We want a new floor toy for children of three and up: a see-through clownfish full of coloured gears that you can watch turning. It should go about the floor by itself, waving its tail and side fins, with flashing lights and a tune. There's no remote. If it runs into a chair leg it has to get away without help. Parents will buy it because the child can see how it works, so I want at least five turning gears in view from either side.

Plan for 200,000 a year. It runs on three AA cells (IEC R6, 14.5 x 50.5 mm, 4.5 V in all), and nobody should reach them without a screwdriver. It has to fit a gift box measuring 220 x 140 x 130 mm inside, wherever the fins happen to stop, and weigh under 400 g with cells. On a smooth hard floor it should do at least 0.25 m/s, with fins and tail beating once or twice a second. Children will hold a fin or the tail while it runs, and that mustn't break it. They'll also lean on its back or poke its eyes, so count on 30 N for either. It's going to the lab for EN 71-1 and EN 62115.

Factory cost should stay under 4 dollars, without cells and packing. We're an ordinary toy maker: die casting, sewing, turning, wire and sheet-metal work, blow and injection moulding, printing, plating and electronics assembly are all in house or a short drive away. Tell me early if anything on this list fights with the price.

The designer's answer:

## What the brief comes down to

The spec mass is 319 g: 250 g of toy and three cells of 23 g. That is 3.1 N on the floor, about half of it at the nose. The hard cases are a chair leg, a held fin, and 30 N on the back or an eye.

The price allows one motor and no sensors. That motor must drive the wheels, steer, beat the fins and turn the gears.

## Choices that set the layout

| Question | Taken | Alternative | Why it loses |
|---|---|---|---|
| Getting away from a chair leg | Wheels in a swivelling turret | Two motors with bump switches | A second motor at 0.3 A, plus switches and control; the price rules it out |
| Three AA cells | Two at the belly, one above | Three abreast | They need 43.5 mm; at x 125 the body is under 40 mm wide at cell height |
| Moving fins and tail | One flat slide on an eccentric | A crank for each | Three driven cranks instead of one |
| A held fin | Click clutch | Solid drive | At motor stall the slide would see 3.5 mN m × 80.75 / 2.5 mm = 113 N before losses; I estimate that it bears 50 N |

The turret is at x 48 behind the nose, the motor 18 mm ahead of it and the cells behind. Free wheels sit in the rear fins at x 126. The upper body is left for the gears.

## Steering by friction

A pinion on the vertical turret shaft drives a crown gear on the wheel axle. One wheel is fast on the axle and the other is loose. The drum rubs on a ring of 10 mm radius:

- Friction holds it with 1.5 N × 10 mm × 0.3 = 4.5 mN m, perhaps 6 when worn.
- Rolling asks for about 1.3 mN m, so the fish keeps its course.
- When it is blocked, the driven tyre pushes with 0.6 × 0.75 N = 0.45 N. With the pinion's reaction that gives 0.45 × (13.5 + 9.5/2) = 8.2 mN m. The ring slips and the turret turns until the way is free.

## One motor, two reductions

A 130 motor is taken at 7,000 rpm and 1 mN m.

- **Wheels:** 34/10 × 40/12 × 20/10 = 22.7 to 1. That gives 309 rpm, and 0.31 m/s on 19 mm tyres.
- **Eccentric:** 34/10 × 40/12 × 38/12 × 36/16 = 80.75 to 1, or 1.4 beats a second.

A slipping tyre needs 0.45 N × 9.5 mm = 4.3 mN m, which is 0.19 mN m at the motor. The clutch slips at 11 mN m on the output shaft, or 0.31 mN m at the motor. Together they stay under the rated 1 mN m, with half left for losses.

The gears are module 0.5 acetal in plain bearings. Pairs running in two plain bearings stand 0.1 mm closer than their pitch circles, because tooth forces push them apart.

## Fins and tail on one slide

The eccentric moves the slide 2.5 mm each way. At mid stroke the clutch passes 11 × 36/16 / 2.5 = 10 N.

The fin levers are 11 mm long and start 13° off square. The fins therefore swing from flat along the body to 27° out. The tail's 9.2 mm lever and slanted slot give 15° one way and 17° the other.

## Gears worth watching

A crown wheel above the eccentric turns the large ball gear, which drives a middle and a small one. Pinions at the middle ball's poles drive three flat gears on each side. Six gears show from either side, at 13 to 71 rpm, though the side fin covers about half of the front flat one.

They are module 1, coarse enough to read through the shell. The balls are openwork, so the gears behind them stay visible. The four small side gears share one mould run in two colours, which serves the price.

## Pieces and how they are made

At 200,000 a year, moulds pay for nearly everything.

| Family | Material | Process | What it asks of the shape |
|---|---|---|---|
| Body shells | Clear ABS | Injection moulding, polished steel | 1.8 mm wall; all fittings draw toward the middle plane |
| Chassis, deck, battery door, slider, head with eyes and back plate, trim, carrier, covers, fin brackets, fins, tail halves and blade | ABS | Injection moulding | Draft; slides only for cross holes |
| Turret drum, cover, wheels | ABS | Injection moulding | Axle slots open downward, so they need no slide |
| Display gears | ABS | Injection moulding | Balls split into halves |
| Drive gears, slide, tail crank | Acetal | Injection moulding | Each row of teeth within one mould half |
| Tyres | TPE | Moulding | Stretched over a 0.4 mm ridge |
| Axle, turret shaft, crown gear pin | C10C steel, nickelled | Cold heading | Round forms; cheaper than turning, but bought in, since heading isn't among your processes |
| Contact plates | DC01 steel, nickelled | Stamping | 0.4 mm flat blank |
| Contact springs | Spring steel, nickelled | Coiling | They do the pressing |

Motor, switch, speaker, four LEDs, two dowel pins, screws and cells are bought too. The sound board is FR4.

The axle is steel because of the 30 N. With all of it over the turret, each wheel takes 15 N at 4 mm from the middle of its bearing rib. That is 60 N mm on a 2 mm pin, or 76 MPa.

Behind each eye stands a prop. On the eye's own 2.6 mm post, which meets it, 30 N gives 5.7 MPa.

## Leads and fuses

The board stands beside the cells. Leads are soldered, and those to the front pass under the fin levers with 3.6 mm to spare. The toy draws 0.42 A running. The motor is to get its own 0.5 A resettable fuse behind a 0.75 A main one.

## Putting it together

1. Build turret shaft, drum and axle into the chassis, and close the turret.
2. Add reduction gears, gearbox cover, motor, contacts, switch, board and deck.
3. Fit rear wheels, fin brackets, slide and carrier, then the crown wheel.
4. Push on the head, hook the tail into the slide and screw on the left shell.
5. Lay the fish on that side, stack the balls half by half, and close it with the right shell.
6. Screw on the side fins, and load the cells.

Only the battery door is for the user. Its screw is captive.

## Check against the brief

| Target | Verdict |
|---|---|
| Box 220 x 140 x 130 mm | Met: 195 long, 118 high, about 118 wide with fins fully out, 120 with play |
| Under 400 g | Met: 319 g |
| 0.25 m/s | Met by calculation: 0.31 m/s at 7,000 rpm |
| One or two beats a second | Met: 1.4 |
| Five gears in view | Met: six a side, one of them half behind the fin |
| Lights and tune | Four LEDs and a speaker are drawn; the board is still bare, its circuit and tune to be worked out |
| Three AA cells, screwdriver needed | Met: two take 29 mm of a 29.8 mm bay, with 56.5 - 50.5 - 1.6 = 4.4 mm left for the spring; a screw holds the door |
| Gets away from obstacles | To be tested. Floor friction must exceed 0.33, or 0.44 with a worn ring |
| Held fin or tail | To be tested. 10 N at mid stroke; it reaches 50 N at 11° from the stroke's end, with 0.05 mm of travel left for flex to take up |
| 30 N on back or eyes | To be tested; axle and eye posts have ample margin, at 76 of about 200 MPa for soft C10C and 5.7 of about 40 MPa for ABS |
| EN 71-1, EN 62115 | Missed while a stall can overload the switch; the rest to be tested |
| 200,000 a year | Moulding, heading and stamping suit it; cavities, cycle times and assembly hours aren't worked out yet |
| 4 dollars | Not costed. One motor, friction steering, plain bearings, headed pins and the shared gear mould serve it; 32 screws and 16 soldered leads fight with it, and must be priced first |

Limits of this layout:

- The turret clears the floor by only 1.5 mm, so a rug's edge stops it. Whether it must cross rugs is for you to say; if so, turret cover, skirt and wheel fairings have to rise.
- It has no home position, so the fish may set off backward.
- The rear fins stand out and bear only an estimated 17 N sideways. A child may grab these too, so this stays open: the yoke that joins them must be made stronger before release.

Another weak spot I don't accept: a child leaning on the fish can stall the motor, which then draws 0.9 A, and with sound and lights 0.9 + 0.42 - 0.3 = 1.02 A passes through a switch rated at 0.5 A until the fuse trips, and could overheat it. Before release it must give way to a slide switch rated at 1.5 A or more, since fresh cells exceed 4.5 V; still to be worked out are its type and, to suit that, its seat in the chassis, the deck's legs that hold it down and the slider's socket. The model still has the 0.5 A switch.

design.py (build123d, millimetres) builds the pieces and their assembly, and ends with product, the parts list, where each made piece names the folder of its shop programs. Its other words: bodies: what moves as one, the first standing still; joins: how the copies of a body hold; joints: a tree, each at 0 in the pose drawn; holds_by: the pair that keeps a setting, or hand, or load; flexible: thin and springy; stops: copies that meet at the end of a range; loops: pins that close a linkage; couples: gears, screws, belts and cables; rolls: how it runs on the floor; cables: drawn only; order: each copy with the way it comes from, and how far; show: about six seconds of the product at work; set: formed after fitting; along: threaded on before the wire is fixed; yearly: how many are made in a year; spec: the ratings, loads, sizes and flows of such a product; drives: what moves each axis. Part 1 of 3:

FILE: design.py
"""Transparent a bump-and-go floor toy on three AA cells. x runs from nose to tail, the left side is -y."""
import math
from bisect import bisect
from functools import cache

from build123d import *


# ---- Moulding and fastening
WALL, SHELL_WALL = 1.5, 1.8
DRAFT = 1.0
PLAY = 0.3  # running play on a diameter
TIGHT, KNURL_TIGHT = 0.05, 0.03  # press fits, and those of knurled steel in ABS
SCREW_D, PILOT_D, CLEAR_D, HEAD_ROOM_D, BOSS_D = 2.3, 1.8, 2.6, 4.8, 5.0  # tapping screws 2.3
SCREW_L, LONG_SCREW_L, SCREW_FLOOR = 6, 8, 1.3  # under a sunk head; the short screw bites two diameters
LOCATING_D = 2.45  # screw holes of the plates that set gear centres
PIN_D, PIN_HEAD_D = 2.0, 3.6  # steel shafts

# ---- Skin. Rows: x, half width, bottom, top, height of the widest line, fullness above and below it
TRUNK = [
    (52, 34.5, 10, 97, 38, 2.1, 3.3),
    (65, 34.5, 9, 97, 39, 2.1, 3.4),
    (80, 33.5, 8.5, 95.5, 41, 2.1, 3.5),
    (95, 31.2, 8.5, 93.2, 43, 2.2, 3.5),
    (110, 27.2, 9.5, 88.8, 45, 2.3, 3.4),
    (125, 22.5, 15, 82.5, 47, 2.4, 3.2),
    (135, 18, 19, 77, 48, 2.6, 3),
    (143, 13, 25, 71, 48.5, 2.9, 3),
    (149, 9, 27.5, 69.7, 48.5, 3, 3),
    (153, 6, 28, 69.5, 48.5, 3, 3),
]
NOSE_Z, DOME_DEPTH, DOME_FULLNESS = 42, 40, 2.6  # the head is a dome ahead of the first row
SEAM = [(35.5, 100), (40.5, 76), (43, 55), (40, 34), (33, 8)]  # head to shells, x and z
SEAM_GAP = 0.2
STRIPES = [[(49.6, 85), (54.3, 71), (56.8, 57.5), (55.6, 46), (53.6, 41), (48.6, 29.5), (44.7, 22.2)],
           [(107, 88), (100, 79), (97.8, 70), (100, 58), (106, 46), (106.8, 33)],
           [(114.6, 84), (117.5, 73), (126, 57.5), (135.5, 44.5), (137.6, 34)]]  # fine grooves in the shells
SHELL_MARKS, MARK_D = [(46, 46.8), (79.9, 56.8)], 5  # round, shallow hollows in the shells
HEAD_WALL = 2.2
# Swellings of the face: y, z, height, spread sideways, upward and downward
FACE = [(0, NOSE_Z, 11.6, 12, 10.2, 11), (0, 33, 1.8, 13, 5, 4), (20.5, 30, 2.4, 8, 7, 13), (0, 76, 1.2, 14, 10, 10), (0, 20, 5, 16, 7, 10)]
EYE_AT, EYE_YAW, EYE_PITCH = (21.2, 17.9, 55.4), 37, 11
EYE_R, EYE_BULGE, EYE_BLEND = 13.2, 3.8, 10
EYE_WINDOW = [(9.6, 56.2), (12, 61.8), (18, 63.8), (24.2, 61.9), (27.5, 56.6), (26.7, 50.1), (23.9, 45.9), (19.9, 44.6), (15.2, 45.4),
              (10.8, 50.6)]  # y and z, under the lid
EYE_SCREW_Z, EYE_BAR_X, EYE_BAR = 54.5, 17.6, ((-10.6, 10.6), (51.7, 57.3))
EYE_FLANGE, EYE_PROP, EYE_PROP_X = 1.3, (16, 53.5), 22  # each ball is held between its lids and a prop of the back plate
MOUTH_CORNER, MOUTH_LIPS = (14, 32), (29.4, 23.6)  # y and z; heights of the lips' middles
GRIN_PITCH, GRIN_GAP, GRIN_GAPS = 3.5, 0.6, 7  # grooves between the teeth
SWIRL_Z, SWIRL_R = 82, 6.2
BACK_X, BACK_T, BACK_FOOT_Z = 44, 2.0, 38.6  # front face, thickness and foot of the head's back plate
HEAD_POSTS = [(side * y, z) for y, z in ((20.5, 71), (27.3, 41.8)) for side in (-1, 1)]
BACK_LUGS, RIM_TONGUES = (48, 65, 80), ((28, 36), (78, 85))  # heights at which the shells trap that plate and lie on the head's rim
SPEAKER_D, SPEAKER_H, SPEAKER_Z = 27, 4.5, 75.5
HEAD_LAMP = (22, 59)  # where the two lamps on long leads sit

DORSAL = [(45.5, 88, 0), (46.5, 107.6, 13), (62.5, 108, 9), (73, 115, 16), (86.5, 111, 22), (110.8, 117.6, 9.5),
          (112.2, 94.6, 8), (136.5, 93, 11.5), (131.2, 72, 0)]  # x, z, corner radius
DORSAL_HALF, DORSAL_RIB_PITCH, DORSAL_RIB_ANGLE = 3.6, 2.1, 62
TRIM_HALF, TRIM_H, TRIM_TONGUE = 4.0, 3.3, 1.2
FIN_SCREWS = [(56, 100.8), (105, 107), (127.7, 86.8)]
BODY_SCREWS = [(47.7, 91.2), (144.3, 64), (144.8, 32)]
SIDE_SCREWS = [(44, 21), (100, 23)]  # shells to chassis

TAIL_X, TAIL_Z = 149, 48.5
TAIL_NOTCH = (142.5, 38, 58)  # front edge, bottom and top of the opening for the tail's barrel
TAIL_BARREL_R, TAIL_SHAFT, TAIL_END_GAP, TAIL_WALL = 6.5, 3.6, 0.55, 1.7
JOURNAL_D = 3.4  # of the tail and under the side fins
TAIL_SHOULDER = [(5.6, -16), (5.4, -8), (5.4, 0), (5.4, 8), (5.6, 17), (7.5, 23)]  # from the pivot, rearward and up
TAIL_ROOT = TAIL_SHOULDER + [(12, 28.5), (16.5, 33), (23.5, 30.5), (29, 22), (30.5, 13), (28.5, 0), (26, -11), (23.5, -20),
                             (20.5, -28), (16, -27), (11.5, -22.5), (7.3, -19.5)]
TAIL_BLADE = [(10, -12), (9, 0), (10, 14), (13.5, 27), (20.5, 35.5), (31, 38), (40.5, 34), (45.2, 24.5), (43.2, 13), (40.5, 3),
              (42.6, -7), (45, -18), (40, -28), (28, -31.5), (17.5, -27), (12.5, -20)]
TAIL_PEGS = [(14, 0), (19.5, 15.5), (17.5, -14)]
TONGUE = 1.4  # of the white blades, where the orange parts cover them

FIN_PIVOT, FIN_Z, FIN_ANGLE = (52, 26.5), 35, 13
FIN_REACH, FIN_LEVER, FIN_STUB = 13.3, 11, (5.4, 4.6)
FIN_WINDOW = (42.2, 59.3, 30.3, 39.7)
FIN_LEAD = [(12, -17.5), (2.5, -11.5), (-3.6, -5.2), (-5.4, 1), (-3.2, 7.7), (5, 15.5), (14.8, 20.8)]
FIN_BLADE = FIN_LEAD + [(24, 23), (29.5, 20.4), (32.3, 16.2), (36.3, 13.2), (37.9, 8), (41, 1.7), (40, -3.6), (37.5, -7.9),
                        (36.6, -12.4), (31.3, -15.5), (27.7, -19.6), (20.9, -20.4)]
FIN_COVER = FIN_LEAD + [(20.4, 21.6), (24.3, 16.7), (25.7, 8.8), (29.2, 3.7), (30.1, -0.6), (27.1, -5.2), (25.7, -10.8), (24.7, -16.5), (20.5, -19.4)]
FIN_PEG = (19, 1)

FOOT = [(110.4, 17), (109.9, 24), (110, 31), (113.6, 36.6), (119, 38.2), (126, 40), (132, 38.6), (138, 37.4), (142.8, 33),
        (142, 27), (138.5, 21), (134.5, 14.5), (129, 11), (118, 11), (112.5, 12.5)]  # plan of a rear fin
FOOT_Z, FOOT_TOP, SOLE_Z, SOLE_Y, SOLE_JOINT_Z = 12, 29, 4.3, 24, 9.8
REAR_WHEEL, REAR_WHEEL_D, REAR_WHEEL_W, REAR_AXLE_D = (126, 30.5), 17, 3.4, 2.6
SOLE_SCREW_OFFSET, APRON_FOOT, APRON_TOP = 12.4, (23.6, FOOT_Z), (18.6, 18.6)  # y and z
APRON_X, APRON_LONG, APRON_T = REAR_WHEEL[0] - 1, 18, 1.35
APRON_ROOT_Y, GUSSET_Y, GUSSET_OFFSET, GUSSET_T = 25.6, 27.8, 6.5, 1.2  # a full root and two gussets carry the apron
YOKE_T, YOKE_Z, KNEE_Y, KNEE_GAP = 2.4, 19.5, (11, 18), 0.4  # a yoke behind the battery bay joins the rear fins

# ---- Chassis
BELLY_Z, CHASSIS_TOP, DECK_TOP = 15, 27, 34
TUB_X, DECK_X, DECK_INNER = (38, 109.5), (64, 124), 17.3
RIB_PITCH, RIB_DEPTH = 2.2, 0.45
DECK_SCREWS = [(67.5, 25.5), (105.8, 20.4)]
TURRET_X, WELL_R, SKIRT_Z, WELL_TOP = 48, 20.9, 2, 21.8
SKIRT_RIB_ANGLE, SKIRT_RIB_D, SKIRT_RIB_Z = 52, 2.2, 9  # two ribs stand behind at that angle, and two in front
FLOOR_Z = WELL_TOP + WALL
BAY_X, BAY_HALF, BAY_TOP, TROUGH_HALF, TROUGH_TOP = (72.5, 129), 15.1, 31.7, 7.7, 43.4  # three IEC R6 (AA) cells
CELL_D, CELL_L, CELL_Y, CELL_Z = 14.3, 50.3, 7.4, 24.1
TOP_CELL_Z = CELL_Z + 12.9
CONTACT_T, CONTACT_W, CONTACT_H, CONTACT_TAB = 0.4, 9.6, 12, (1.6, 3.8)  # their guides pass the 5.5 pip of an R6 cell at its full play
CONTACT_EYE = (1.6, CONTACT_H - 2)  # pilot hole, which takes the lead of a top contact, and its height
CONTACT_BUTTON = (2.8, 0.8)  # flat top and height of the boss that meets a cell's plus pole or centres a spring
CONTACT_SLOT, LOWER_CONTACT_Z, TOP_CONTACT_Z = CONTACT_T + 0.2, BAY_TOP - CONTACT_H, BAY_TOP + WALL
# Width, places of the buttons, and the sides on which a tab rises
CONTACTS = {"top": (CONTACT_W, [(0, TOP_CELL_Z - TOP_CONTACT_Z)], ()),
            "left": (CONTACT_W, [(0, CELL_Z - LOWER_CONTACT_Z)], (1,)), "right": (CONTACT_W, [(0, CELL_Z - LOWER_CONTACT_Z)], (-1,)),
            "bridge": (2 * CELL_Y + CONTACT_W, [(y, CELL_Z - LOWER_CONTACT_Z) for y in (-CELL_Y, CELL_Y)], (-1, 1))}
DOOR_TAB_Y, DOOR_LUG_Z = (11.6, 14.6), 17  # battery door
DOOR_SCREW_L, DOOR_WAIST_D, DOOR_WAIST_L = 10, 1.6, 3  # its screw is captive: the waist turns in a hole smaller than the thread
SPRING_D, SPRING_WIRE, SPRING_FREE = 5.5, 0.5, 8.5
SPRING_L = BAY_X[1] - BAY_X[0] - CELL_L - 2 * CONTACT_T - CONTACT_BUTTON[1]
REAR_POST_X = 133.6
SWITCH_AT, SWITCH_Z = (84, -19.7), 18.6
SWITCH_TRAVEL, SWITCH_KNOB, SWITCH_HOLES = 3, 3, 15  # SS12F15
BOARD_X, BOARD_Y, BOARD_Z, BOARD_SIZE = 73.5, 18, 18.2, (28, 14, 1.0)
BOARD_PADS = [(2.6 + 1.75 * k, 2.1) for k in range(14)]  # holes for the leads, along its top edge
DECK_LAMP, LAMP_LEGS, LAMP_SEAT_D = (78, 21.8, 36.8), 2.54, 5.2  # 5 mm LEDs

# ---- Turret
WHEEL_D, WHEEL_W, TRACK, TREADS = 19, 4.5, 27, 40
RIM_R, RIM_RIDGE, TYRE_STRETCH = 8, 0.4, 0.3  # a tyre is stretched over the ridge of its rim
AXLE_Z = WHEEL_D / 2
DRUM_R, DRUM_Z, DRUM_TOP, DRUM_WALL = 20, 3.3, 21.1, 1.3
AXLE_RIB_Y, AXLE_RIB_T, DRUM_SCREW_X, DRUM_HOOK_X, DRUM_JOINT_Z, DRUM_LEDGE_Z = 9.5, 1.8, 12.5, -11, 5.7, 3.95
# The axle bottoms in the drive wheel, whose hub sets the crown gear by its sleeve; both gears of the shaft stop on its thick middle
AXLE_TIP_Y, AXLE_HEAD_Y, HUB_Y, SLEEVE_D = -14.7, 15.9, 10.45, 3.8
SHAFT_Z, SHAFT_L, SHAFT_D, SHAFT_SHOULDER_Z = 12.6, 21, 3, 17.3
AXLE_L, AXLE_JOURNALS = AXLE_HEAD_Y - AXLE_TIP_Y, ((-1, SLEEVE_D), (1, PIN_D))  # side and diameter
# The nose rests with 1.5 N on this ring of the drum. Its friction, 4.5 mN m new and 6 worn, stands against the 1.3 that rolling asks, and gives
# way to the 8 or more of a tyre that pushes against an obstacle. The turret has no home: the fish leaves in whatever direction is free
THRUST_R = 10

# ---- Gearbox: module 0.5, 22.7 to 1 at the wheels and 80.75 to 1 at the eccentric
# Its plain bearings are greased; the fastest that runs in ABS is the turret shaft's, at 620 rpm
FINE, MESH_IN = 0.5, 0.1  # gears in two plain bearings stand that much closer than their pitch circles, since the teeth push them apart
PINION_T, IDLER_T, SMALL_T, SHAFT_WHEEL_T, OUTPUT_T, AXLE_CROWN_T, TOP_PINION_T, CAM_WHEEL_T = 10, 34, 12, 40, 38, 20, 16, 36
MOTOR_X, MOTOR_L, MOTOR_SHAFT_L, PINION_L, IDLER_PIN_L = 30, 25, 8, 4.4, 10  # the motor's pinion is pressed flush with the shaft's end
IDLER_PIN_ROOM = 0.4  # end play of the idler's pin between its two blind holes
GEAR_Z, GEAR_W, UPPER_GEAR_Z = 24.8, 2.2, 27.8
# The output gear drives its shaft by two sprung noses in a star, which click over at 11 mN m if fins or tail are held
CLUTCH_Z, CLUTCH_W, STAR_R, STAR_NOTCH, STAR_NOTCHES, CLUTCH_ARM = 28.6, 2, 3, 0.7, 8, 0.8
COLLAR_Z, COVER_Z = CLUTCH_Z - 0.95, 32
COVER_TOP = COVER_Z + WALL
COVER_SCREWS = [(59.5, 14), (37.5, -14.5)]
OUTPUT_D, OUTPUT_FLATS, OUTPUT_JOURNAL_D = 4, 2.6, 2.6
LINK_Z, LINK_T, CARRIER_Z = 45.6, 1.8, 47.7
CARRIER_TOP = CARRIER_Z + WALL
CARRIER_POSTS = [(58.5, 7), (45.4, -6)]
COVER_PEG = (43, 18.2)
CAM_WHEEL_Z, CAM_HUB_TOP, CAM_PIN_L = 49.8, 54, 14
CAM_POST_Z, CAM_JOURNAL_D = 45, 15  # the post ends below the link; the journal runs in the carrier and takes the link's force
CAM_PIN_Z = CAM_HUB_TOP + 0.2 - CAM_PIN_L  # the pin bottoms here, and leaves its wheel free
CAM_CORE_Z, ANVIL_D = CAM_PIN_Z - 1.3, 3.1  # a prop of the chassis reaches up to here in the post and backs the pressing of its pin
CAM_RING_Z, TOP_PINION_Z = CAM_WHEEL_Z + GEAR_W + 0.3, (CARRIER_TOP + 0.2, CAM_WHEEL_Z + 1.9)
BRACKET_FLOOR, BRACKET_ARM_Z, CRANK_ARM_Z, CRANK_ARM = -3.4, 3.5, LINK_Z + LINK_T + 0.3, (4.6, 2.2)
THROW, CAM_D, LINK_PIN_D = 2.5, 9.4, 2.8  # at mid stroke the clutch passes 10 N to the link, which bears 50
TAIL_LEVER, TAIL_LEVER_ANGLE, TAIL_SLOT_ANGLE = 9.2, 48, 20
TAIL_SLOT, LINK_EYE_Y, SPINDLE_R = (-2.4, 1.6), 10.75, 2.2  # ends of the closed slot from the pin, edge of its eye, corners of the spindle

# ---- Display gears: module 1
COARSE = 1.0
TOOTH = {FINE: (1.0, 1.35), COARSE: (0.9, 1.25)}  # addendum and dedendum, in modules
PINION_TOOTH = (0.9, 1.25)  # stubbier, so that the narrow teeth of the ten-tooth pinions fill in the mould
BIG_T, MID_T, LITTLE_T, POLE_T, DISC_T, LONG_T, SIDE_T, CROWN_T = 36, 28, 22, 10, 28, 16, 24, 18
BIG_AT, RING_W, DOME_WALL, POLE_Y = (67.5, 76), 3, 1.6, 15.8
LITTLE_ANGLE, VIOLET_ANGLE, FRONT_ANGLE, REAR_ANGLE = -22, -110, 188, -20
DISC_Y, DISC_W, VIOLET_L, VIOLET_STUB_D = 13, 2.6, 12, 7
FRONT_GEAR_Y, REAR_GEAR_Y, SIDE_W, SIDE_HUB_L, SNAP_STUB_D = 23, 16.5, 2.8, 4.4, 6.4
PRONG_T, PRONG_ROOT, BARB = 1.0, 1.8, 0.5  # the prongs begin that far behind their gear, and bend by 0.35 at 1.5 % of strain
CHEEK_HALF = 4.1  # of the uprights under the stubs; the middle ball passes them on its way in
BALL_PIN_D, BALL_AXLE_L = 2.8, 40


def step(at, length, angle):
    return at[0] + length * math.cos(math.radians(angle)), at[1] + length * math.sin(math.radians(angle))


def bearing(a, b):
    return math.degrees(math.atan2(b[1] - a[1], b[0] - a[0]))


def apex(a, ra, b, rb, side):
    """The place ra from a and rb from b, on that side of the line between them."""
    d = math.dist(a, b)
    return step(a, ra, bearing(a, b) + side * math.degrees(math.acos((ra * ra + d * d - rb * rb) / (2 * ra * d))))


def centres(teeth, other_teeth):
    return FINE * (teeth + other_teeth) / 2 - MESH_IN


MOTOR_AT, TURRET_AT, CAM_AT = (MOTOR_X, 0), (TURRET_X, 0), (BIG_AT[0], -COARSE * CROWN_T / 2)
IDLER_AT = apex(MOTOR_AT, FINE * (PINION_T + IDLER_T) / 2, TURRET_AT, centres(SMALL_T, SHAFT_WHEEL_T), 1)
OUTPUT_AT = apex(TURRET_AT, centres(SMALL_T, OUTPUT_T), CAM_AT, centres(TOP_PINION_T, CAM_WHEEL_T), -1)
MID_AT = step(BIG_AT, COARSE * (BIG_T + MID_T) / 2, 0)
LITTLE_AT = step(MID_AT, COARSE * (MID_T + LITTLE_T) / 2, LITTLE_ANGLE)
VIOLET_AT = step(MID_AT, COARSE * (POLE_T + DISC_T) / 2, VIOLET_ANGLE)
FRONT_AT = step(VIOLET_AT, COARSE * (LONG_T + SIDE_T) / 2, FRONT_ANGLE)
REAR_AT = step(VIOLET_AT, COARSE * (LONG_T + SIDE_T) / 2, REAR_ANGLE)
CROWN_Z = BIG_AT[1] - COARSE * BIG_T / 2  # pitch plane of the crown wheel
FIN_PIN = step(FIN_PIVOT, FIN_LEVER, FIN_ANGLE - 90)
TAIL_PIN = step((TAIL_X, 0), TAIL_LEVER, 180 - TAIL_LEVER_ANGLE)
SUB, CUT_TO = Mode.SUBTRACT, Mode.INTERSECT
UP, DOWN, LEFT, RIGHT, FORE, AFT = (0, 0, 1), (0, 0, -1), (0, -1, 0), (0, 1, 0), (-1, 0, 0), (1, 0, 0)


# ---------------------------------------------------------------- Shapes that many pieces use
def post(at, d, length, way=UP, draft=0.6):
    """A boss, pin or hole: d across at its foot, narrowing by the draft."""
    plane = Plane(at, z_dir=way)
    if not draft:
        return Solid.make_cylinder(d / 2, length, plane)
    return Solid.make_cone(d / 2, d / 2 - length * math.tan(math.radians(draft)), length, plane)


def lathe(profile, at=(0, 0, 0), way=UP):
    """A round solid from points (radius, height)."""
    face = Face(Wire.make_polygon([(r, 0, h) for r, h in profile]))
    return Solid.revolve(face, 360, Axis.Z).moved(Plane(at, z_dir=way).location)


def pilot(at, depth, way=DOWN, d=PILOT_D):
    """A cored hole with a lead-in at its mouth."""
    return lathe([(0, -0.2), (d / 2 + 0.4, -0.2), (d / 2, 0.3), (d / 2 - 0.011 * depth * (depth > 5), depth), (0, depth)], at, way)


def counterbore(at, way, depth=18):
    """A screw's hole through a floor, and room for its head."""
    shank, head = CLEAR_D / 2, HEAD_ROOM_D / 2
    return lathe([(0, -1), (shank, -1), (shank, SCREW_FLOOR), (head, SCREW_FLOOR), (head + depth / 90, depth), (0, depth)], at, way)


def brick(x, y, z):
    return Solid.make_box(abs(x[1] - x[0]), abs(y[1] - y[0]), abs(z[1] - z[0]), Plane((min(x), min(y), min(z))))


def outline(corners):
    """A face from corners (u, v) or (u, v, radius)."""
    turn = sum(a[0] * b[1] - a[1] * b[0] for a, b in zip(corners, corners[1:] + corners[:1]))
    face = Face(Wire.make_polygon([c[:2] for c in corners[::1 if turn > 0 else -1]]))
    for c in corners:
        if len(c) > 2 and c[2]:
            face = face.fillet_2d(c[2], [face.vertices().sort_by_distance(c[:2])[0]])
    return face


def prism(face, start, end, plane=Plane.XY, draft=0.0):
    """The face drawn on the plane and run from start to end along its normal, narrowing by the draft."""
    face = outline(face) if isinstance(face, list) else face
    face, run = face if face.normal_at().Z > 0 else -face, Vector(0, 0, abs(end - start))
    solid = Solid.extrude_taper(face, run, draft) if draft else Solid.extrude(face, run)
    return (solid if end > start else solid.mirror(Plane.XY)).moved(plane.offset(start).location)


def rib(x, y, start, end, plane=Plane.XY, draft=0.6):
    """A drafted block over the rectangle x, y."""
    return prism([(x[0], y[0]), (x[1], y[0]), (x[1], y[1]), (x[0], y[1])], start, end, plane, draft)


def curved(points):
    return Face(Wire([Edge.make_spline([Vector(*p) for p in points], periodic=True)]))


def both(*shapes):
    """The shapes and their twins on the other side of the fish."""
    return [*shapes, *(s.mirror(Plane.XZ) for s in shapes)]


def common(a, *others):
    """What the solids share."""
    for b in others:
        a = Compound([s for part in a.solids() if (shared := part.intersect(b)) for s in shared.solids()])
    return a


def less(a, *others):
    return Compound(a.cut(*others).solids())


def joined(a, *others):
    return Compound(a.fuse(*others).solids())


def ease(t):
    t = min(max(t, 0), 1)
    return t * t * (3 - 2 * t)


def between(rows, x):
    """The rows' values at x, on curves that never overshoot them."""
    k = min(max(bisect([r[0] for r in rows], x) - 1, 0), len(rows) - 2)
    h = rows[k + 1][0] - rows[k][0]
    t = (x - rows[k][0]) / h
    rate = lambda i, c: (rows[i + 1][c] - rows[i][c]) / (rows[i + 1][0] - rows[i][0])

    def slope(i, c):
        p, q = rate(max(i - 1, 0), c), rate(min(i, len(rows) - 2), c)
        return 2 * p * q / (p + q) if p * q > 0 else 0

    return [(1 + 2 * t) * (1 - t) ** 2 * rows[k][c] + t * (1 - t) ** 2 * h * slope(k, c) + t * t * (3 - 2 * t) * rows[k + 1][c]
            + t * t * (t - 1) * h * slope(k + 1, c) for c in range(1, len(rows[0]))]


def spline(points, closed=False):
    return Edge.make_spline([Vector(*p) for p in points], periodic=closed, parameters=list(range(len(points) + closed)))


def ring_loft(rings):
    return Solid.make_loft([Wire([spline(ring, True)]) for ring in rings])


def pillow(edge, centre, height, border, inset=0.0, count=72):
    """A fin's cushion on z = 0: height(u, v) high inside the edge, rounded off over the border. With inset: the room in it."""
    rim = Edge.make_spline([Vector(*p) for p in edge], periodic=True)
    middle, spokes = Vector(*centre), []
    for k in range(count):
        reach, along = rim.position_at(k / count) - middle, rim.tangent_at(k / count)
        square = max(abs(reach.normalized().cross(along).Z), 0.5)
        spokes.append((reach.normalized(), reach.length - inset / square, min(max(border - inset / 2, 0.8) / square, 0.45 * reach.length)))
    base, rings = -0.4 * bool(inset), []
    levels = [(1, math.cos(k * math.pi / 18) * (1 - k / 150), math.sin(k * math.pi / 18)) for k in range(10)] + [(1 - k / 12.4, 0, 1) for k in range(1, 13)]
    for inner, outer, rise in levels:
        places = [middle + way * ((reach - edge_w) * inner + edge_w * outer) for way, reach, edge_w in spokes]
        rings.append([(p.X, p.Y, base + rise * (height(p.X, p.Y) - inset - base)) for p in places])
    cu, cv = centre
    du, dv = height(cu + 0.5, cv) - height(cu - 0.5, cv), height(cu, cv + 0.5) - height(cu, cv - 0.5)
    rings[-1] = [(u, v, height(cu, cv) + du * (u - cu) + dv * (v - cv) - inset) for u, v, _ in rings[-1]]
    return ring_loft(rings)


def railed(rails):
    """A solid between rails that run along x, listed in turn round its section."""
    edges, faces = [spline(rail) for rail in rails], []
    for k, rail in enumerate(rails):
        before, edge = rails[k - 1], edges[k - 1]
        if len({round(p[2], 4) for p in rail + before}) == 1:
            faces.append(Face(Wire([edge, Edge.make_line(before[-1], rail[-1]), edges[k], Edge.make_line(rail[0], before[0])])))
        else:
            faces.append(Face.make_surface_from_curves(edge, edges[k]))
    faces += [Face(Wire.make_polygon([rail[end] for rail in rails])) for end in (0, -1)]
    return Solid(Shell(faces))


def gear_face(module, teeth, thin=0.0, depth=None):
    """Involute teeth of 20 degrees with backlash, one of them on +x; thin takes that much off all round."""
    r, angle, (addendum, dedendum) = module * teeth / 2, math.radians(20), depth or TOOTH[module]
    base, tip, root = r * math.cos(angle), r + addendum * module - thin, r - dedendum * module - thin
    involute = lambda a: math.tan(a) - a
    half = lambda q: math.degrees((module * (math.pi / 4 - 0.08) - thin) / r + involute(angle) - involute(math.acos(min(base / q, 1))))
    low = base if base > r - 1.05 * module else root
    edges = []
    for k in range(teeth):
        at = lambda q, side, k=k: step((0, 0), q, 360 * k / teeth + side * half(q))
        flank = (low, (low + tip) / 2, tip)
        edges += [Edge.make_three_point_arc(*(at(q, -1) for q in flank)), Edge.make_line(at(tip, -1), at(tip, 1)),
                  Edge.make_three_point_arc(*(at(q, 1) for q in flank[::-1])), Edge.make_line(at(root, 1), at(root, -1, k + 1))]
        if low > root:
            edges += [Edge.make_line(at(root, -1), at(low, -1)), Edge.make_line(at(low, 1), at(root, 1))]
    return Face(Wire(edges))


def gear(module, teeth, z0, z1, draft=0.0):
    if not draft:
        return prism(gear_face(module, teeth), z0, z1)
    ends = ((z0, 0), (z1, abs(z1 - z0) * math.tan(math.radians(draft))))
    return Solid.make_loft([gear_face(module, teeth, thin).outer_wire().moved(Pos(0, 0, z)) for z, thin in ends], ruled=True)


def crown(module, teeth, pitch_z, width, outer=(0.95, 0.27)):
    """The teeth of a crown gear, standing up along z; outer is their half thickness at root and tip on the outside, in modules."""
    inner, (high, low) = module * (teeth / 2 - 0.3), TOOTH[module]
    section = lambda x, root, tip: Wire.make_polygon([(x, u * module, pitch_z + v * module)
                                                      for u, v in ((-root, -low), (root, -low), (tip, high), (-tip, high))])
    tooth = Solid.make_loft([section(inner, 0.95, 0.27), section(inner + width, *outer)], ruled=True)
    return [tooth.rotate(Axis.Z, 360 * k / teeth) for k in range(teeth)]


def sector(r0, r1, angle, web, corner):
    """A window between two spokes."""
    inner, outer = (angle / 2 - math.degrees(math.asin(web / 2 / r)) for r in (r0, r1))
    corners = [step((0, 0), r1, outer), step((0, 0), r0, inner), step((0, 0), r0, -inner), step((0, 0), r1, -outer)]
    face = Face(Wire([Edge.make_three_point_arc(corners[-1], (r1, 0), corners[0]), *Wire.make_polygon(corners, False).edges()]))
    return face.fillet_2d(corner, [v for v in face.vertices() if math.hypot(v.X, v.Y) > r1 - 0.01])


def flutes(u, v, origin, pitch, start, full):
    """0 on the crests of a fan's rays and 1 in the furrows, which fade toward the fan's origin."""
    angle = math.degrees(math.atan2(v - origin[1], u - origin[0]))
    return ease((math.dist((u, v), origin) - start) / (full - start)) * math.sin(math.pi * angle / pitch) ** 2


# ---------------------------------------------------------------- Skin
def dome_share(x):
    """How much of the first row is left at x, on the head's dome."""
    return (1 - (max(TRUNK[0][0] - x, 0) / DOME_DEPTH) ** DOME_FULLNESS) ** (1 / DOME_FULLNESS)


def station(x, inset=0.0):
    """Half width, bottom, top, widest line and fullness of the trunk at x, that far under the skin."""
    def raw(x):
        half, z0, z1, mid, up, down = between(TRUNK, max(x, TRUNK[0][0]))
        s = dome_share(x)
        return [half * s, *(NOSE_Z + (z - NOSE_Z) * s for z in (z0, z1, mid)), up, down]

    row, a, b = raw(x), raw(x - 0.5), raw(x + 0.5)
    return [v + way * inset * math.hypot(1, q - p) for v, p, q, way in zip(row, a, b, (-1, 1, -1, 0, 0, 0))]


def half_width(x, z, inset=0.0):
    half, z0, z1, mid, up, down = station(x, inset)
    rise, n = ((z - mid) / (z1 - mid), up) if z > mid else ((mid - z) / (mid - z0), down)
    return half * max(1 - rise ** n, 0) ** (1 / n)


def profile(x, inset=0.0, count=20):
    """Points (half width, z) of the trunk's section from its back to its belly, leaning a little for draft."""
    half, z0, z1, mid, up, down = station(x, inset)
    points = []
    for k in range(count + 1):
        across, along = math.sin(math.pi * k / count), math.cos(math.pi * k / count)
        high, n = (z1 - mid, up) if along > 0 else (mid - z0, down)
        reach = (abs(across) ** n + abs(along) ** n) ** (-1 / n)
        points.append((half * across * reach, mid + along * reach * (high - 0.03 * half * across * reach * abs(along))))
    return points


@cache
def trunk(inset=0.0, past=0.0):
    """The left half of the body under that much skin, reaching past the middle plane by past."""
    first, last = 30 - inset, TRUNK[-1][0] - inset
    wires = []
    for k in range(33):
        x = first + (last - first) * k / 32
        half = station(x, inset)[0]
        points = [(x - y * k / 1000, past * (1 - y / half) - y, z) for y, z in profile(x, inset)]
        wires.append(Wire([spline(points), Edge.make_line(points[-1], points[0])]))
    return Solid.make_loft(wires)


def eye_axis():
    yaw, pitch = math.radians(EYE_YAW), math.radians(EYE_PITCH)
    return Vector(-math.cos(yaw) * math.cos(pitch), math.sin(yaw) * math.cos(pitch), math.sin(pitch))


def face_point(y, z, share):
    """The face over (y, z): the dome, its swellings, and a flat round each eye."""
    x = TRUNK[0][0] - DOME_DEPTH * max(1 - share ** DOME_FULLNESS, 0) ** (1 / DOME_FULLNESS)
    fade = 1 - ease((share - 0.8) / 0.19)
    for cy, cz, high, wide, above, below in FACE:
        for side in {cy, -cy}:
            x -= fade * high * math.exp(-math.hypot((y - side) / wide, (z - cz) / (above if z > cz else below)) ** 2.3)
    axis, (ex, ey, ez) = eye_axis(), EYE_AT
    flat = ex - (axis.Y * (abs(y) - ey) + axis.Z * (z - ez)) / axis.X
    away = math.dist((flat, abs(y), z), EYE_AT)
    pull = (1 - ease((away - EYE_R + 2.5) / EYE_BLEND)) * (1 - ease((share - 0.88) / 0.1))
    return Vector(x + (flat - x) * pull, y, z)


@cache
def skull(inset=0.0):
    """The head's solid under that much skin, open-ended behind its seam."""
    half = profile(TRUNK[0][0], count=32)
    rim = half + [(-y, z) for y, z in half[-2:0:-1]]
    shares = [0.015, *(k / 20 for k in range(1, 18)), 0.89, 0.925, 0.952, 0.972, 0.986, 0.994, 0.998]
    grid = [[face_point(y * s, NOSE_Z + (z - NOSE_Z) * s, s) for y, z in rim] for s in shares]
    rings = []
    for i, ring in enumerate(grid):
        ahead, behind = grid[max(i - 1, 0)], grid[min(i + 1, len(grid) - 1)]
        normals = [(behind[k] - ahead[k]).cross(ring[k - 1] - ring[(k + 1) % len(ring)]).normalized() for k in range(len(ring))]
        rings.append([p + n * (inset if n.X > 0 else -inset) for p, n in zip(ring, normals)])
    top, bottom = grid[0][0], grid[0][len(half) - 1]
    rings[0] = [Vector(top.X + (p.Z - top.Z) * (bottom.X - top.X) / (bottom.Z - top.Z) + inset, p.Y, p.Z) for p in grid[0]]
    rings[-1] = [Vector(grid[-1][0].X + inset / 4, p.Y, p.Z) for p in rings[-1]]
    return ring_loft([[tuple(p) for p in ring] for ring in rings])


def seam_side(way, shift=0.0):
    """All that lies ahead of (-1) or behind (1) the head's seam."""
    line = [(x + shift, z) for x, z in SEAM]
    far = line[0][0] + 60 * way
    wire = Wire([Edge.make_spline([Vector(*p) for p in line]),
                 *Wire.make_polygon([line[-1], (far, line[-1][1]), (far, line[0][1]), line[0]], False).edges()])
    return prism(Face(wire), -45, 45, Plane.XZ)


def eyeball(under=0.0, stalk=0.0):
    """The cap of an eye, that far under the lid; stalk takes more of the ball behind it."""
    radius = (EYE_R ** 2 + EYE_BULGE ** 2) / (2 * EYE_BULGE)
    centre = Vector(EYE_AT) - eye_axis() * (radius - EYE_BULGE)
    back = radius - EYE_BULGE - 3.5
    return common(Solid.make_sphere(radius - under).moved(Pos(centre)),
                  post(centre + eye_axis() * (back - stalk), 3 * radius, 2 * radius, eye_axis(), 0))


def eye_window(shrink=0.0):
    ring = lambda x, by: Wire([spline([(x, *step(p, by, bearing(p, (EYE_AT[1], EYE_AT[2] - 2)))) for p in EYE_WINDOW], True)])
    return Solid.make_loft([ring(8, shrink + 0.4), ring(38, shrink - 0.4)], ruled=True)


def mouth(top=0.0, bottom=0.0, corner=0.0):
    (cy, cz), (upper, lower) = MOUTH_CORNER, MOUTH_LIPS
    cy, cz = cy - corner, cz - corner * 0.45
    lip = Edge.make_three_point_arc((-cy, cz), (0, upper - top), (cy, cz))
    jaw = Edge.make_three_point_arc((cy, cz - 0.9), (0, lower + bottom), (-cy, cz - 0.9))
    return Face(Wire([lip, Edge.make_line((cy, cz), (cy, cz - 0.9)), jaw, Edge.make_line((-cy, cz - 0.9), (-cy, cz))]))


def swirl():
    turns = [k / 24 for k in range(25)]
    sides = [[step((0, SWIRL_Z), 1.1 + (SWIRL_R - 1.1) * t + way * 0.65, 470 - 560 * t) for t in turns] for way in (1, -1)]
    return Face(Wire([spline(sides[0]), Edge.make_line(sides[0][-1], sides[1][-1]), spline(sides[1][::-1]),
                      Edge.make_line(sides[1][0], sides[0][0])]))


def skirt_ribs():
    """Where the right rear and the right front rib stand."""
    return [step(TURRET_AT, WELL_R + WALL + 0.1, angle) for angle in (SKIRT_RIB_ANGLE, 180 - SKIRT_RIB_ANGLE)]


def chin_notch():
    """Room for the skirt, its front ribs and the belly, open to the rear."""
    r, top, (x, y), room = WELL_R + WALL + 0.6, BELLY_Z + 4.5, skirt_ribs()[1], SKIRT_RIB_D / 2 + 0.4
    ribs = prism([(x - room, -y - room, room), (TURRET_X, -y - room), (TURRET_X, y + room), (x - room, y + room, room)], 0, BELLY_Z + 1)
    return joined(post((TURRET_X, 0, 0), 2 * r, top, draft=0), brick((TURRET_X, 70), (-r, r), (0, top)), ribs)


def rim_tongue(heights):
    """It reaches from the head's rim into a shell, and keeps the seam flush."""
    xs = [between([(z, x) for x, z in SEAM[::-1]], z)[0] for z in heights]
    a, b = ((between([(v, u) for u, v in profile(x - 0.7, SHELL_WALL + 0.05, 32)[::-1]], z)[0], z) for x, z in zip(xs, heights))
    inward = bearing(a, b) + 90
    blade = prism([a, b, step(b, WALL, inward), step(a, WALL, inward)], min(xs) - 8, max(xs) + 3, Plane.YZ, 0.6)
    return common(blade, seam_side(-1, 2), skull(1.0))


def grin_gaps():
    with BuildSketch() as gaps:
        with Locations((0, MOUTH_LIPS[0])), GridLocations(GRIN_PITCH, 1, GRIN_GAPS, 1):
            Rectangle(GRIN_GAP, 20)
        add(mouth(0.2, 0.2, 0.3), mode=CUT_TO)
    return [less(prism(gap, 0, 24, Plane.YZ), skull(1.15)) for gap in gaps.faces()]


@cache
def make_head():
    with BuildPart() as head:
        add(skull())
        add(both(eyeball()))
        rim = Plane(Vector(EYE_AT) - eye_axis() * 0.3, x_dir=eye_axis().cross(Vector(UP)), z_dir=eye_axis())
        add(both(Solid.make_torus(EYE_R + 0.3, 1.5, rim)))
        add(common(prism(swirl(), 8, 34, Plane.YZ), skull(-0.6)))
        add(less(prism(mouth(), 0, 24, Plane.YZ), skull(0.8)), mode=SUB)
        add(grin_gaps(), mode=SUB)
        add(skull(HEAD_WALL), mode=SUB)
        add(both(eyeball(HEAD_WALL - 0.3)), mode=SUB)
        add(both(eye_window()), mode=SUB)
        add(prism(mouth(2.4, 2.6, 4.5), 0, 24, Plane.YZ), mode=SUB)  # gap between the teeth, which lets the sound out
        add([seam_side(1, -SEAM_GAP), chin_notch()], mode=SUB)
        posts = [post((18, y, z), BOSS_D + 0.5, BACK_X - 18, AFT) for y, z in HEAD_POSTS]
        posts.append(post((6, 0, EYE_SCREW_Z), BOSS_D + 0.2, EYE_BAR_X - 6, AFT))
        add([common(p, skull(1.0)) for p in posts] + both(*map(rim_tongue, RIM_TONGUES)))
        add([pilot((BACK_X, y, z), 9, FORE) for y, z in HEAD_POSTS] + [pilot((EYE_BAR_X, 0, EYE_SCREW_Z), 5.2, FORE)], mode=SUB)
    return head.part


def eye_flange():
    """The step of an eyeball that lies behind the edges of the lids."""
    return common(eyeball(HEAD_WALL - 0.2), eye_window(-EYE_FLANGE))


@cache
def make_eyes():
    """Both eyeballs on one bar, which is screwed on behind the bridge of the nose."""
    with BuildPart() as eyes:
        add(both(common(eyeball(0.6), eye_window(0.2)), eye_flange()))
        add(brick((EYE_BAR_X, EYE_BAR_X + SCREW_FLOOR), *EYE_BAR))
        add(both(common(eyeball(0.6 + WALL, 4), eye_window(WALL)), common(eyeball(HEAD_WALL + 1.1, 4), eye_window())), mode=SUB)
        add(both(common(post((EYE_PROP_X, *EYE_PROP), 2.6, 8, FORE, -DRAFT), eyeball(1.3, 8))))
        add(post((10, 0, EYE_SCREW_Z), CLEAR_D, 12, AFT, 0), mode=SUB)
    return eyes.part


@cache
def make_head_back():
    """Horseshoe plate behind the face. It carries speaker and two lamps, props the eyes and keeps the motor down.
    Its jaws sit on the carrier, and the shells trap its edge."""
    over, back, (py, pz) = COVER_TOP + MOTOR_L + 0.3, BACK_X + BACK_T, EYE_PROP
    low, high = CARRIER_Z - 0.1, CARRIER_TOP + 0.1
    notch = [(12, 30), (12, over), (7.4, over), (7.4, over + 2, 1)]
    jaws = [(BACK_X - 1, low), (back - 0.5, low), (back + 0.1, low - 0.4), (back + 0.1, high + 0.4), (back - 0.5, high), (BACK_X - 1, high)]
    edge = [(y, z) for y, z in profile(BACK_X - 1, SHELL_WALL + 0.2, 32) if z > BACK_FOOT_Z - 6]
    arch = Wire([spline([(-y, z) for y, z in edge[:0:-1]] + edge), Edge.make_line(edge[-1], (-edge[-1][0], edge[-1][1]))])
    with BuildPart() as plate:
        add(prism(Face(arch), BACK_X, back, Plane.YZ))
        add([brick((40, 50), (-40, 40), (20, BACK_FOOT_Z)), prism(notch + [(-p[0], *p[1:]) for p in notch[::-1]], 40, 50, Plane.YZ)], mode=SUB)
        add(prism(jaws, -18.6, 18.6, Plane.XZ), mode=SUB)
        add(both(rib((7.7, 10.1), (over, over + 3), BACK_X, MOTOR_X + 1, Plane.YZ)))  # fingers over the motor
        add(both(*(rib((py - u, py + u), (pz - v, pz + v), BACK_X, EYE_PROP_X + 0.1, Plane.YZ) for u, v in ((2.5, 0.75), (0.75, 2.5)))))
        add(brick((40, 50), (-20, 20), (BODY_SCREWS[0][1] - 3.8, 100)), mode=SUB)  # the shells' top boss passes here
        add(post((BACK_X, 0, SPEAKER_Z), SPEAKER_D + 2.5, 3, FORE, DRAFT))
        add(pilot((BACK_X - 3, 0, SPEAKER_Z), 3, AFT, SPEAKER_D + PLAY), mode=SUB)
        add(both(post((BACK_X, *HEAD_LAMP), 7.6, WALL, FORE)))
        add(both(pilot((BACK_X - WALL, *HEAD_LAMP), 4.5, AFT, LAMP_SEAT_D)), mode=SUB)
        add([post((BACK_X - 1, y, z), LOCATING_D, 4, AFT, 0) for y, z in HEAD_POSTS], mode=SUB)
        add(both(post((BACK_X - 1, 3, SPEAKER_Z - 10), 3.5, 4, AFT, 0)), mode=SUB)  # speaker leads
    return plate.part


def dorsal(inset=0.0):
    face = outline(DORSAL)
    return Face(face.outer_wire().offset_2d(-inset, Kind.INTERSECTION)) if inset else face


def shell_openings():
    """Belly, rear fin, tail barrel and fin bracket, seen from the side."""
    x0, x1, z0, z1 = FIN_WINDOW
    notch, low, high = TAIL_NOTCH
    return [[(25, 0), (25, BELLY_Z + 0.6), (105.5, BELLY_Z + 0.6, 2), (108, FOOT_TOP + 1.4, 5), (134, FOOT_TOP + 1.4, 4), (141, 20), (141, 0)],
            [(notch, low, 1), (160, low), (160, high), (notch, high, 1)],
            [(x0, z0, 1), (x1, z0, 1), (x1, z1, 1), (x0, z1, 1)]]


def side_seat(x, z):
    """How far from the middle plane a shell's boss meets the chassis."""
    return half_width(x, z, SHELL_WALL) - 1.3


def dome_r(teeth):
    return COARSE * (teeth / 2 - 1.25) - 1.1


def dorsal_rays():
    with BuildSketch() as rays:
        with Locations((90, 100)), GridLocations(DORSAL_RIB_PITCH / math.sin(math.radians(DORSAL_RIB_ANGLE)), 1, 41, 1):
            Rectangle(60, 0.9, rotation=DORSAL_RIB_ANGLE)
        add(dorsal(1.4), mode=CUT_TO)
        Polygon((140, 60), *((x, station(x)[2] + 0.3) for x in range(140, 39, -5)), (40, 60), align=None, mode=SUB)
        with Locations(*FIN_SCREWS):
            Circle(HEAD_ROOM_D / 2 + 1.8, mode=SUB)
    return [prism(f, DORSAL_HALF - 0.3, DORSAL_HALF + 0.35, Plane.XZ) for f in rays.faces() if f.area > 2]


def back_lug(z, way):
    """One of two lugs between which the head's back plate enters; its tip is bevelled."""
    face, tip = BACK_X + BACK_T / 2 + way * (BACK_T / 2 + 0.03), half_width(BACK_X, z, SHELL_WALL) - 3
    plan = [(face, -40), (face, -tip - 0.9), (face + way * 0.7, -tip), (face + way * 2, -tip), (face + way * 2, -40)]
    return common(rib(sorted((face, face + way * 1.7)), (z - 3, z + 3), half_width(BACK_X, z) + 3, tip - 1, Plane.XZ), prism(plan, z - 4, z + 4))


def shell_fittings():
    """What stands on the inside of both shells, drawn for the left one."""
    side, (notch, low, high) = Plane.XZ, TAIL_NOTCH
    bearings = [rib((notch - 1.5, 160), z, 14, 0, side, 0.5) for z in ((low - 1.9, low + 0.3), (high - 0.3, high + 1.9))]
    bearings += [rib((x - 2.4, x + 2.4), sorted((z, edge)), 14, 0, side, 0.6) for (x, z), edge in zip(BODY_SCREWS[1:], (high + 1, low - 1))]
    lugs = [back_lug(z, way) for z in BACK_LUGS for way in (-1, 1)]
    seats = [post((MID_AT[0], -30, MID_AT[1]), 5.6, 30 - POLE_Y - 0.3, RIGHT),
             post((VIOLET_AT[0], -34, VIOLET_AT[1]), VIOLET_STUB_D + 5, 34 - DISC_Y - VIOLET_L - 0.3, RIGHT)]
    for (x, z), teeth in ((BIG_AT, BIG_T), (LITTLE_AT, LITTLE_T)):  # ribbed posts on which the outer balls turn
        pole = RING_W / 2 + dome_r(teeth) + 0.3
        r, length = BALL_PIN_D / 2, 33.2 - pole
        seats.append(lathe([(0, 0), (r + length / 110, 0), (r, length), (r - 0.8, length + 1.4), (0, length + 1.4)], (x, -30, z), RIGHT))
        seats += [rib((0.3, 3.2), (-0.7, 0.7), 30, pole, side.shift_origin((x, 0, z)).rotated((0, a, 0)), 0.5) for a in (30, 150, 270)]
    seats += [post((x, -36, z), HEAD_ROOM_D + 2.8, 36 - side_seat(x, z), RIGHT) for x, z in SIDE_SCREWS]
    return bearings + lugs + seats


def shell_holes():
    notch, low, high = TAIL_NOTCH
    return [pilot((MID_AT[0], -POLE_Y - 0.3, MID_AT[1]), BALL_AXLE_L / 2 - POLE_Y, LEFT, PIN_D + 0.15),
            pilot((VIOLET_AT[0], -DISC_Y - VIOLET_L - 0.3, VIOLET_AT[1]), 2, LEFT, VIOLET_STUB_D + PLAY),
            *(counterbore((x, -side_seat(x, z), z), LEFT, 10) for x, z in SIDE_SCREWS),
            rib((notch - 3, notch + 1), (LINK_Z - 0.7, LINK_Z + LINK_T + 0.6), 5, LINK_EYE_Y + 0.6, Plane.XZ),  # way for the link's eye
            *(post((TAIL_X, 0, z), JOURNAL_D + PLAY, 3, UP, 0) for z in (low - 2.4, high - 0.6))]


def stripe(line):
    fore, aft = ([(x + way * 0.4, z) for x, z in line] for way in (-1, 1))
    band = Face(Wire([spline(fore), Edge.make_line(fore[-1], aft[-1]), spline(aft[::-1]), Edge.make_line(aft[0], fore[0])]))
    return less(prism(band, DORSAL_HALF + 2, 40, Plane.XZ), trunk(0.3, 0.3))


def shell(boss_d):
    """A shell, drawn as the left one, with screw bosses of that size."""
    bosses = [post((x, -16, z), boss_d + 0.35, 16, RIGHT) for x, z in BODY_SCREWS]
    with BuildPart() as half:
        add([trunk(), prism(dorsal(), TRIM_TONGUE / 2 + 0.1, DORSAL_HALF, Plane.XZ, DRAFT)])
        room = joined(trunk(SHELL_WALL, 0.6), prism(dorsal(1.3), -1, DORSAL_HALF - 1.4, Plane.XZ))
        add(less(room, *shell_fittings(), *bosses), mode=SUB)
        add(dorsal_rays() + [post((x, -DORSAL_HALF + 0.7, z), boss_d, DORSAL_HALF - 0.7, RIGHT) for x, z in FIN_SCREWS])
        add([stripe(line) for line in STRIPES], mode=SUB)
        add([less(post((x, -20, z), MARK_D, 20, LEFT, 0), trunk(0.3, 0.3)) for x, z in SHELL_MARKS], mode=SUB)
        add(shell_holes() + [seam_side(-1)] + [prism(o, -1, 45, Plane.XZ, 0.6) for o in shell_openings()], mode=SUB)
    return half.part


@cache
def make_left_shell():
    with BuildPart() as half:
        add(shell(BOSS_D))
        add([lathe([(0, 0), (3.1, 0), (2.6, 2.6), (1.8, 3.3), (0, 3.3)], (x, -DORSAL_HALF + 0.5, z), LEFT) for x, z in FIN_SCREWS])
        add([pilot((x, 0, z), 5.2, LEFT) for x, z in FIN_SCREWS] + [pilot((x, 0, z), 7.3, LEFT) for x, z in BODY_SCREWS], mode=SUB)
    return half.part


@cache
def make_right_shell():
    with BuildPart() as half:
        add(shell(HEAD_ROOM_D + 2.3).mirror(Plane.XZ))
        add([counterbore((x, 0, z), RIGHT) for x, z in FIN_SCREWS + BODY_SCREWS], mode=SUB)
    return half.part

@cache
def make_trim():
    """The wavy band on the dorsal fin; its tongue ends in a bead that the shells shut in."""
    edges = dorsal().outer_wire().edges().sort_by(SortBy.LENGTH)[:-1]
    path = Wire(edges).moved(Plane.XZ.location)
    start = 0 if path.position_at(0).X < path.position_at(1).X else 1
    way = path.tangent_at(start)
    out = Vector(-abs(way.Z), 0, abs(way.X))
    t = TRIM_TONGUE / 2
    with BuildPart() as trim:
        with BuildSketch(Plane(path.position_at(start), x_dir=out, z_dir=way)) as section:
            with BuildLine():
                Polyline((0.2, TRIM_HALF), (0.1, t), (-1.5, t), (-1.55, 1.6), (-2.7, 1.6), (-2.75, 0))
                Spline((0.2, TRIM_HALF), (TRIM_H * 0.75, TRIM_HALF * 0.72), (TRIM_H, 0), tangents=((1, 0), (0.03, -1)))
                mirror(about=Plane.XZ)
            make_face()
        sweep(path=path)
        back = [(x, station(x)[2] + 0.3) for x in (40, 50, 100, 126, 130, 134, 138)]
        add(prism([(40, 60), *back, (138, 60)], -6, 6, Plane.XZ), mode=SUB)
        add([post((x, -6, z), HEAD_ROOM_D + 2.8, 12, RIGHT, 0) for x, z in FIN_SCREWS], mode=SUB)
    return trim.part


def tail_height(u, v):
    return 6.2 - 2.6 * ease((math.hypot(u - 5, v * 0.8) - 3) / 24) - 0.55 * flutes(u, v, (-8, 2), 13, 22, 36)


def tail_root(inset=0.0):
    """The right half of the tail's root, lying on the middle plane: x rearward from the pivot, y down, z to the right."""
    return pillow([(u, -v) for u, v in TAIL_ROOT], (16, -2), lambda u, v: tail_height(u, -v), 3.0, inset, 90)


def tail_barrel(inset=0.0):
    r, (_, low, high) = TAIL_BARREL_R - inset, TAIL_NOTCH
    ends = (TAIL_Z - high + TAIL_END_GAP + inset, TAIL_Z - low - TAIL_END_GAP - inset)
    base = -0.4 * bool(inset)
    edges = [Edge.make_three_point_arc((0, r), step((0, 0), r, 135), (-r, 0)),
             *Wire.make_polygon([(-r, 0), (-r, base), (12, base), (12, r - 2.2), (0, r)][not inset:], False).edges()]
    across = prism(Face(Wire(edges)), -20, 20, Plane.XZ)
    return common(across, rib((-10, 14), ends, -1, 9, draft=DRAFT))


def tail_tongue(grow=0.0):
    return outline([(9 - grow, -14, 2), (19, -25 - grow, 0), (33, -22), (35, 22), (20, 20 + grow, 0), (9 - grow, 12, 2)])


def shaft_groove():
    half = TAIL_SHAFT / 2 + 0.08
    return brick((-half, half), (-12, 12), (-1, half))


def tail_half(boss_d):
    above, below = TAIL_Z - CRANK_ARM_Z - CRANK_ARM[1] - 0.3, TAIL_Z - LINK_Z + 2.7
    with BuildPart() as half:
        add([tail_root(), tail_barrel()])
        bosses = [post((u, -v, TONGUE / 2 - 0.2), boss_d, 7, UP, -0.6) for u, v in TAIL_PEGS]
        jaws = [rib((-8, 4), (y, y + 1.3), -1, 8, draft=-0.6) for y in (above - 1.7, below + 0.4)]  # they take the crank's torque
        add(less(joined(tail_root(TAIL_WALL), tail_barrel(TAIL_WALL)), *bosses, *jaws), mode=SUB)
        add(prism(tail_tongue(0.3), -1, TONGUE / 2), mode=SUB)
        add(shaft_groove(), mode=SUB)
        add(rib((-8, 0.5), (above, below), -1, 8, draft=DRAFT), mode=SUB)  # way for the crank and the link
    return half.part


@cache
def make_right_tail():
    with BuildPart() as half:
        add(tail_half(4.8))
        add([pilot((u, -v, TONGUE / 2), tail_height(u, v) - 1.3 - TONGUE / 2, UP, 2.6) for u, v in TAIL_PEGS], mode=SUB)
    return half.part


@cache
def make_left_tail():
    with BuildPart() as half:
        add(tail_half(3.6))
        for u, v in TAIL_PEGS:
            length = tail_height(u, v) - 1.6
            add(lathe([(0, -1), (1.2, -1), (1.2, length - 0.3), (0.9, length), (0, length)], (u, -v, 0), DOWN))
        mirror(about=Plane.XY, mode=Mode.REPLACE)
    return half.part


@cache
def make_tail_blade():
    """The rayed end of the tail, clamped by its tongue between the halves of the root."""
    side = pillow([(u, -v) for u, v in TAIL_BLADE], (24, -2), lambda u, v: 2.15 - 0.7 * flutes(u, -v, (-8, 2), 13, 20, 36), 2.0, count=140)
    root = [step((u, -v), 0.15, bearing((16, -2), (u, -v))) for u, v in TAIL_ROOT]
    with BuildPart() as blade:
        add(less(side, prism(curved(root), -1, 4)).solids().sort_by(SortBy.VOLUME)[-1])
        add(prism(tail_tongue(), 0, TONGUE / 2))
        mirror(about=Plane.XY)
        add([post((u, -v, -2), 2.7, 4, UP, 0) for u, v in TAIL_PEGS], mode=SUB)
    return blade.part


def fin_height(u, v):
    return 4.0 - 1.0 * ease((math.hypot(u - 4, v) - 4) / 24) - 0.6 * flutes(u, v, (-9, 1), 17, 14, 32)


def fin_cover(inset=0.0):
    return pillow(FIN_COVER, (9, 1), fin_height, 2.6, inset, 100)


@cache
def make_left_fin_cover():
    """x runs from the screw to the fin's end, y up, z outward."""
    with BuildPart() as cover:
        add(fin_cover())
        root = outline([(-9, -4), (3.6, -4, 3), (3.6, 4, 3), (-9, 4)])
        add(less(fin_cover(1.2), prism(root, -1, 5), post((*FIN_PEG, -1), 3.2, 6, UP, 0)), mode=SUB)
        add(counterbore((0, 0, 0), UP, 6), mode=SUB)
        add(lathe([(0, -0.5), (1.1, -0.5), (1.1, TONGUE - 0.3), (0.8, TONGUE), (0, TONGUE)], (*FIN_PEG, 0), DOWN))
    return cover.part


@cache
def make_left_fin_blade():
    """The white fin with its sleeve; the cover lies in its recess."""
    wide, high = FIN_STUB
    recess = [step(p, 0.15 if k >= len(FIN_LEAD) else 1.5, bearing((9, 1), p)) for k, p in enumerate(FIN_COVER)]
    with BuildPart() as blade:
        add(pillow(FIN_BLADE, (14, 1), lambda u, v: 3.3 - 0.8 * flutes(u, v, (-9, 1), 17, 14, 32), 1.8, count=110))
        add(prism(curved(recess), TONGUE, 6), mode=SUB)
        add(rib((-wide / 2 - 1.35, wide / 2 + 1.35), (-high / 2 - 1.35, high / 2 + 1.35), 0.2, -4.4, draft=DRAFT))
        add(rib((-wide / 2 - 0.15, wide / 2 + 0.15), (-high / 2 - 0.15, high / 2 + 0.15), -4.5, 0), mode=SUB)
        add([post((0, 0, -1), CLEAR_D, 4, UP, 0), pilot((*FIN_PEG, TONGUE), 2, DOWN, 2.45)], mode=SUB)
    return blade.part


def make_right_fin_cover():
    with BuildPart() as cover:
        add(make_left_fin_cover().mirror(Plane.XZ))
    return cover.part


def make_right_fin_blade():
    with BuildPart() as blade:
        add(make_left_fin_blade().mirror(Plane.XZ))
    return blade.part


def foot_height(x, y):
    fall = 0.72 * (math.hypot(max(y - 16, 0), 4) - 4) + 0.014 * max(x - 126, 0) ** 2 + 0.035 * max(120 - x, 0) ** 2
    slope = FOOT_TOP - FOOT_Z - fall
    return (slope + 3.6 + math.hypot(slope - 3.6, 1.5)) / 2 - 1.3 * flutes(y, x, (4, 118), 15, 17, 29) ** 1.5


@cache
def foot(inset=0.0):
    """The top of the right rear fin."""
    return pillow(FOOT, (123, 20), foot_height, 3.4, inset, 90).moved(Pos(0, 0, FOOT_Z))


def sole_top(inset=0.0):
    edge = [p for p in FOOT if p[1] > SOLE_Y + 2]
    edge += [(edge[-1][0] - 3, SOLE_Y + 0.3), (REAR_WHEEL[0] + 5, SOLE_Y), (REAR_WHEEL[0] - 7, SOLE_Y), (edge[0][0] + 1.5, SOLE_Y + 1)]
    return pillow(edge, REAR_WHEEL, lambda x, y: FOOT_Z - SOLE_Z, 2.6, inset).mirror(Plane.XY).moved(Pos(0, 0, FOOT_Z))


def sole_screws():
    return [(REAR_WHEEL[0] + way * SOLE_SCREW_OFFSET, REAR_WHEEL[1]) for way in (-1, 1)]


def axle_seats(z0, z1):
    x, y = REAR_WHEEL
    return [rib((x - 3.2, x + 3.2), (y + way * 3 - 0.8, y + way * 3 + 0.8), z0, z1) for way in (-1, 1)]


def apron_web(x, long, back):
    """A length of the apron, whose back runs on down the inside of the wheel cover's wall at y = back."""
    side = [APRON_TOP, APRON_FOOT, (APRON_FOOT[0], 0), (back + 0.2, 0), (back, FOOT_Z + 0.5, 2), (APRON_TOP[0] + APRON_T, APRON_TOP[1])]
    return common(prism(side, 100, 150, Plane.YZ), rib((x - long / 2, x + long / 2), (10, 30), SOLE_Z, 22))


@cache
def make_right_sole():
    """The white underside of a rear fin, which holds its wheel."""
    x, y = REAR_WHEEL
    axle_z = REAR_WHEEL_D / 2
    with BuildPart() as sole:
        add(sole_top())
        bosses = [post((*at, 0), HEAD_ROOM_D + 2.4, SOLE_JOINT_Z) for at in sole_screws()]
        gussets = [apron_web(APRON_X + way * GUSSET_OFFSET, GUSSET_T, GUSSET_Y) for way in (-1, 1)]
        apron = joined(apron_web(APRON_X, APRON_LONG, APRON_ROOT_Y), *gussets)
        add(less(sole_top(1.3), *bosses, *axle_seats(0, axle_z + 1.4), apron), mode=SUB)
        arch = Edge.make_three_point_arc((x - 9.7, SOLE_Z + 0.5), (x, SOLE_Z - 2.5), (x + 9.7, SOLE_Z + 0.5))
        add(prism(Face(Wire([arch, Edge.make_line(arch @ 1, arch @ 0)])), -y - 3.5, -y + 3.5, Plane.XZ))  # fairing of the wheel
        add(common(apron, brick((100, 150), (10, 30), (FOOT_Z, 22))))
        below = [(APRON_FOOT[0] + APRON_T, FOOT_Z), (APRON_TOP[0] + APRON_T, APRON_TOP[1]), (APRON_TOP[0], FOOT_Z)]
        add(common(post((APRON_X, 21.3, APRON_TOP[1]), 2.2, 5, DOWN, 4), prism(below, 100, 150, Plane.YZ)))  # pip under the apron
        add(prism([(x - 8.9, y - 2.1, 1), (x + 8.9, y - 2.1, 1), (x + 8.9, y + 2.1, 1), (x - 8.9, y + 2.1, 1)], 0, SOLE_Z + 2), mode=SUB)
        r = (REAR_AXLE_D + PLAY) / 2
        add(prism([(x - r, axle_z - r, r - 0.1), (x + r, axle_z - r, r - 0.1), (x + r + 0.05, 11), (x - r - 0.05, 11)], -y - 4.2, -y + 4.2,
                  Plane.XZ), mode=SUB)
        add([counterbore((*at, SOLE_JOINT_Z), DOWN, depth=8) for at in sole_screws()], mode=SUB)
    return sole.part


def make_left_sole():
    with BuildPart() as sole:
        add(make_right_sole().mirror(Plane.XZ))
    return sole.part
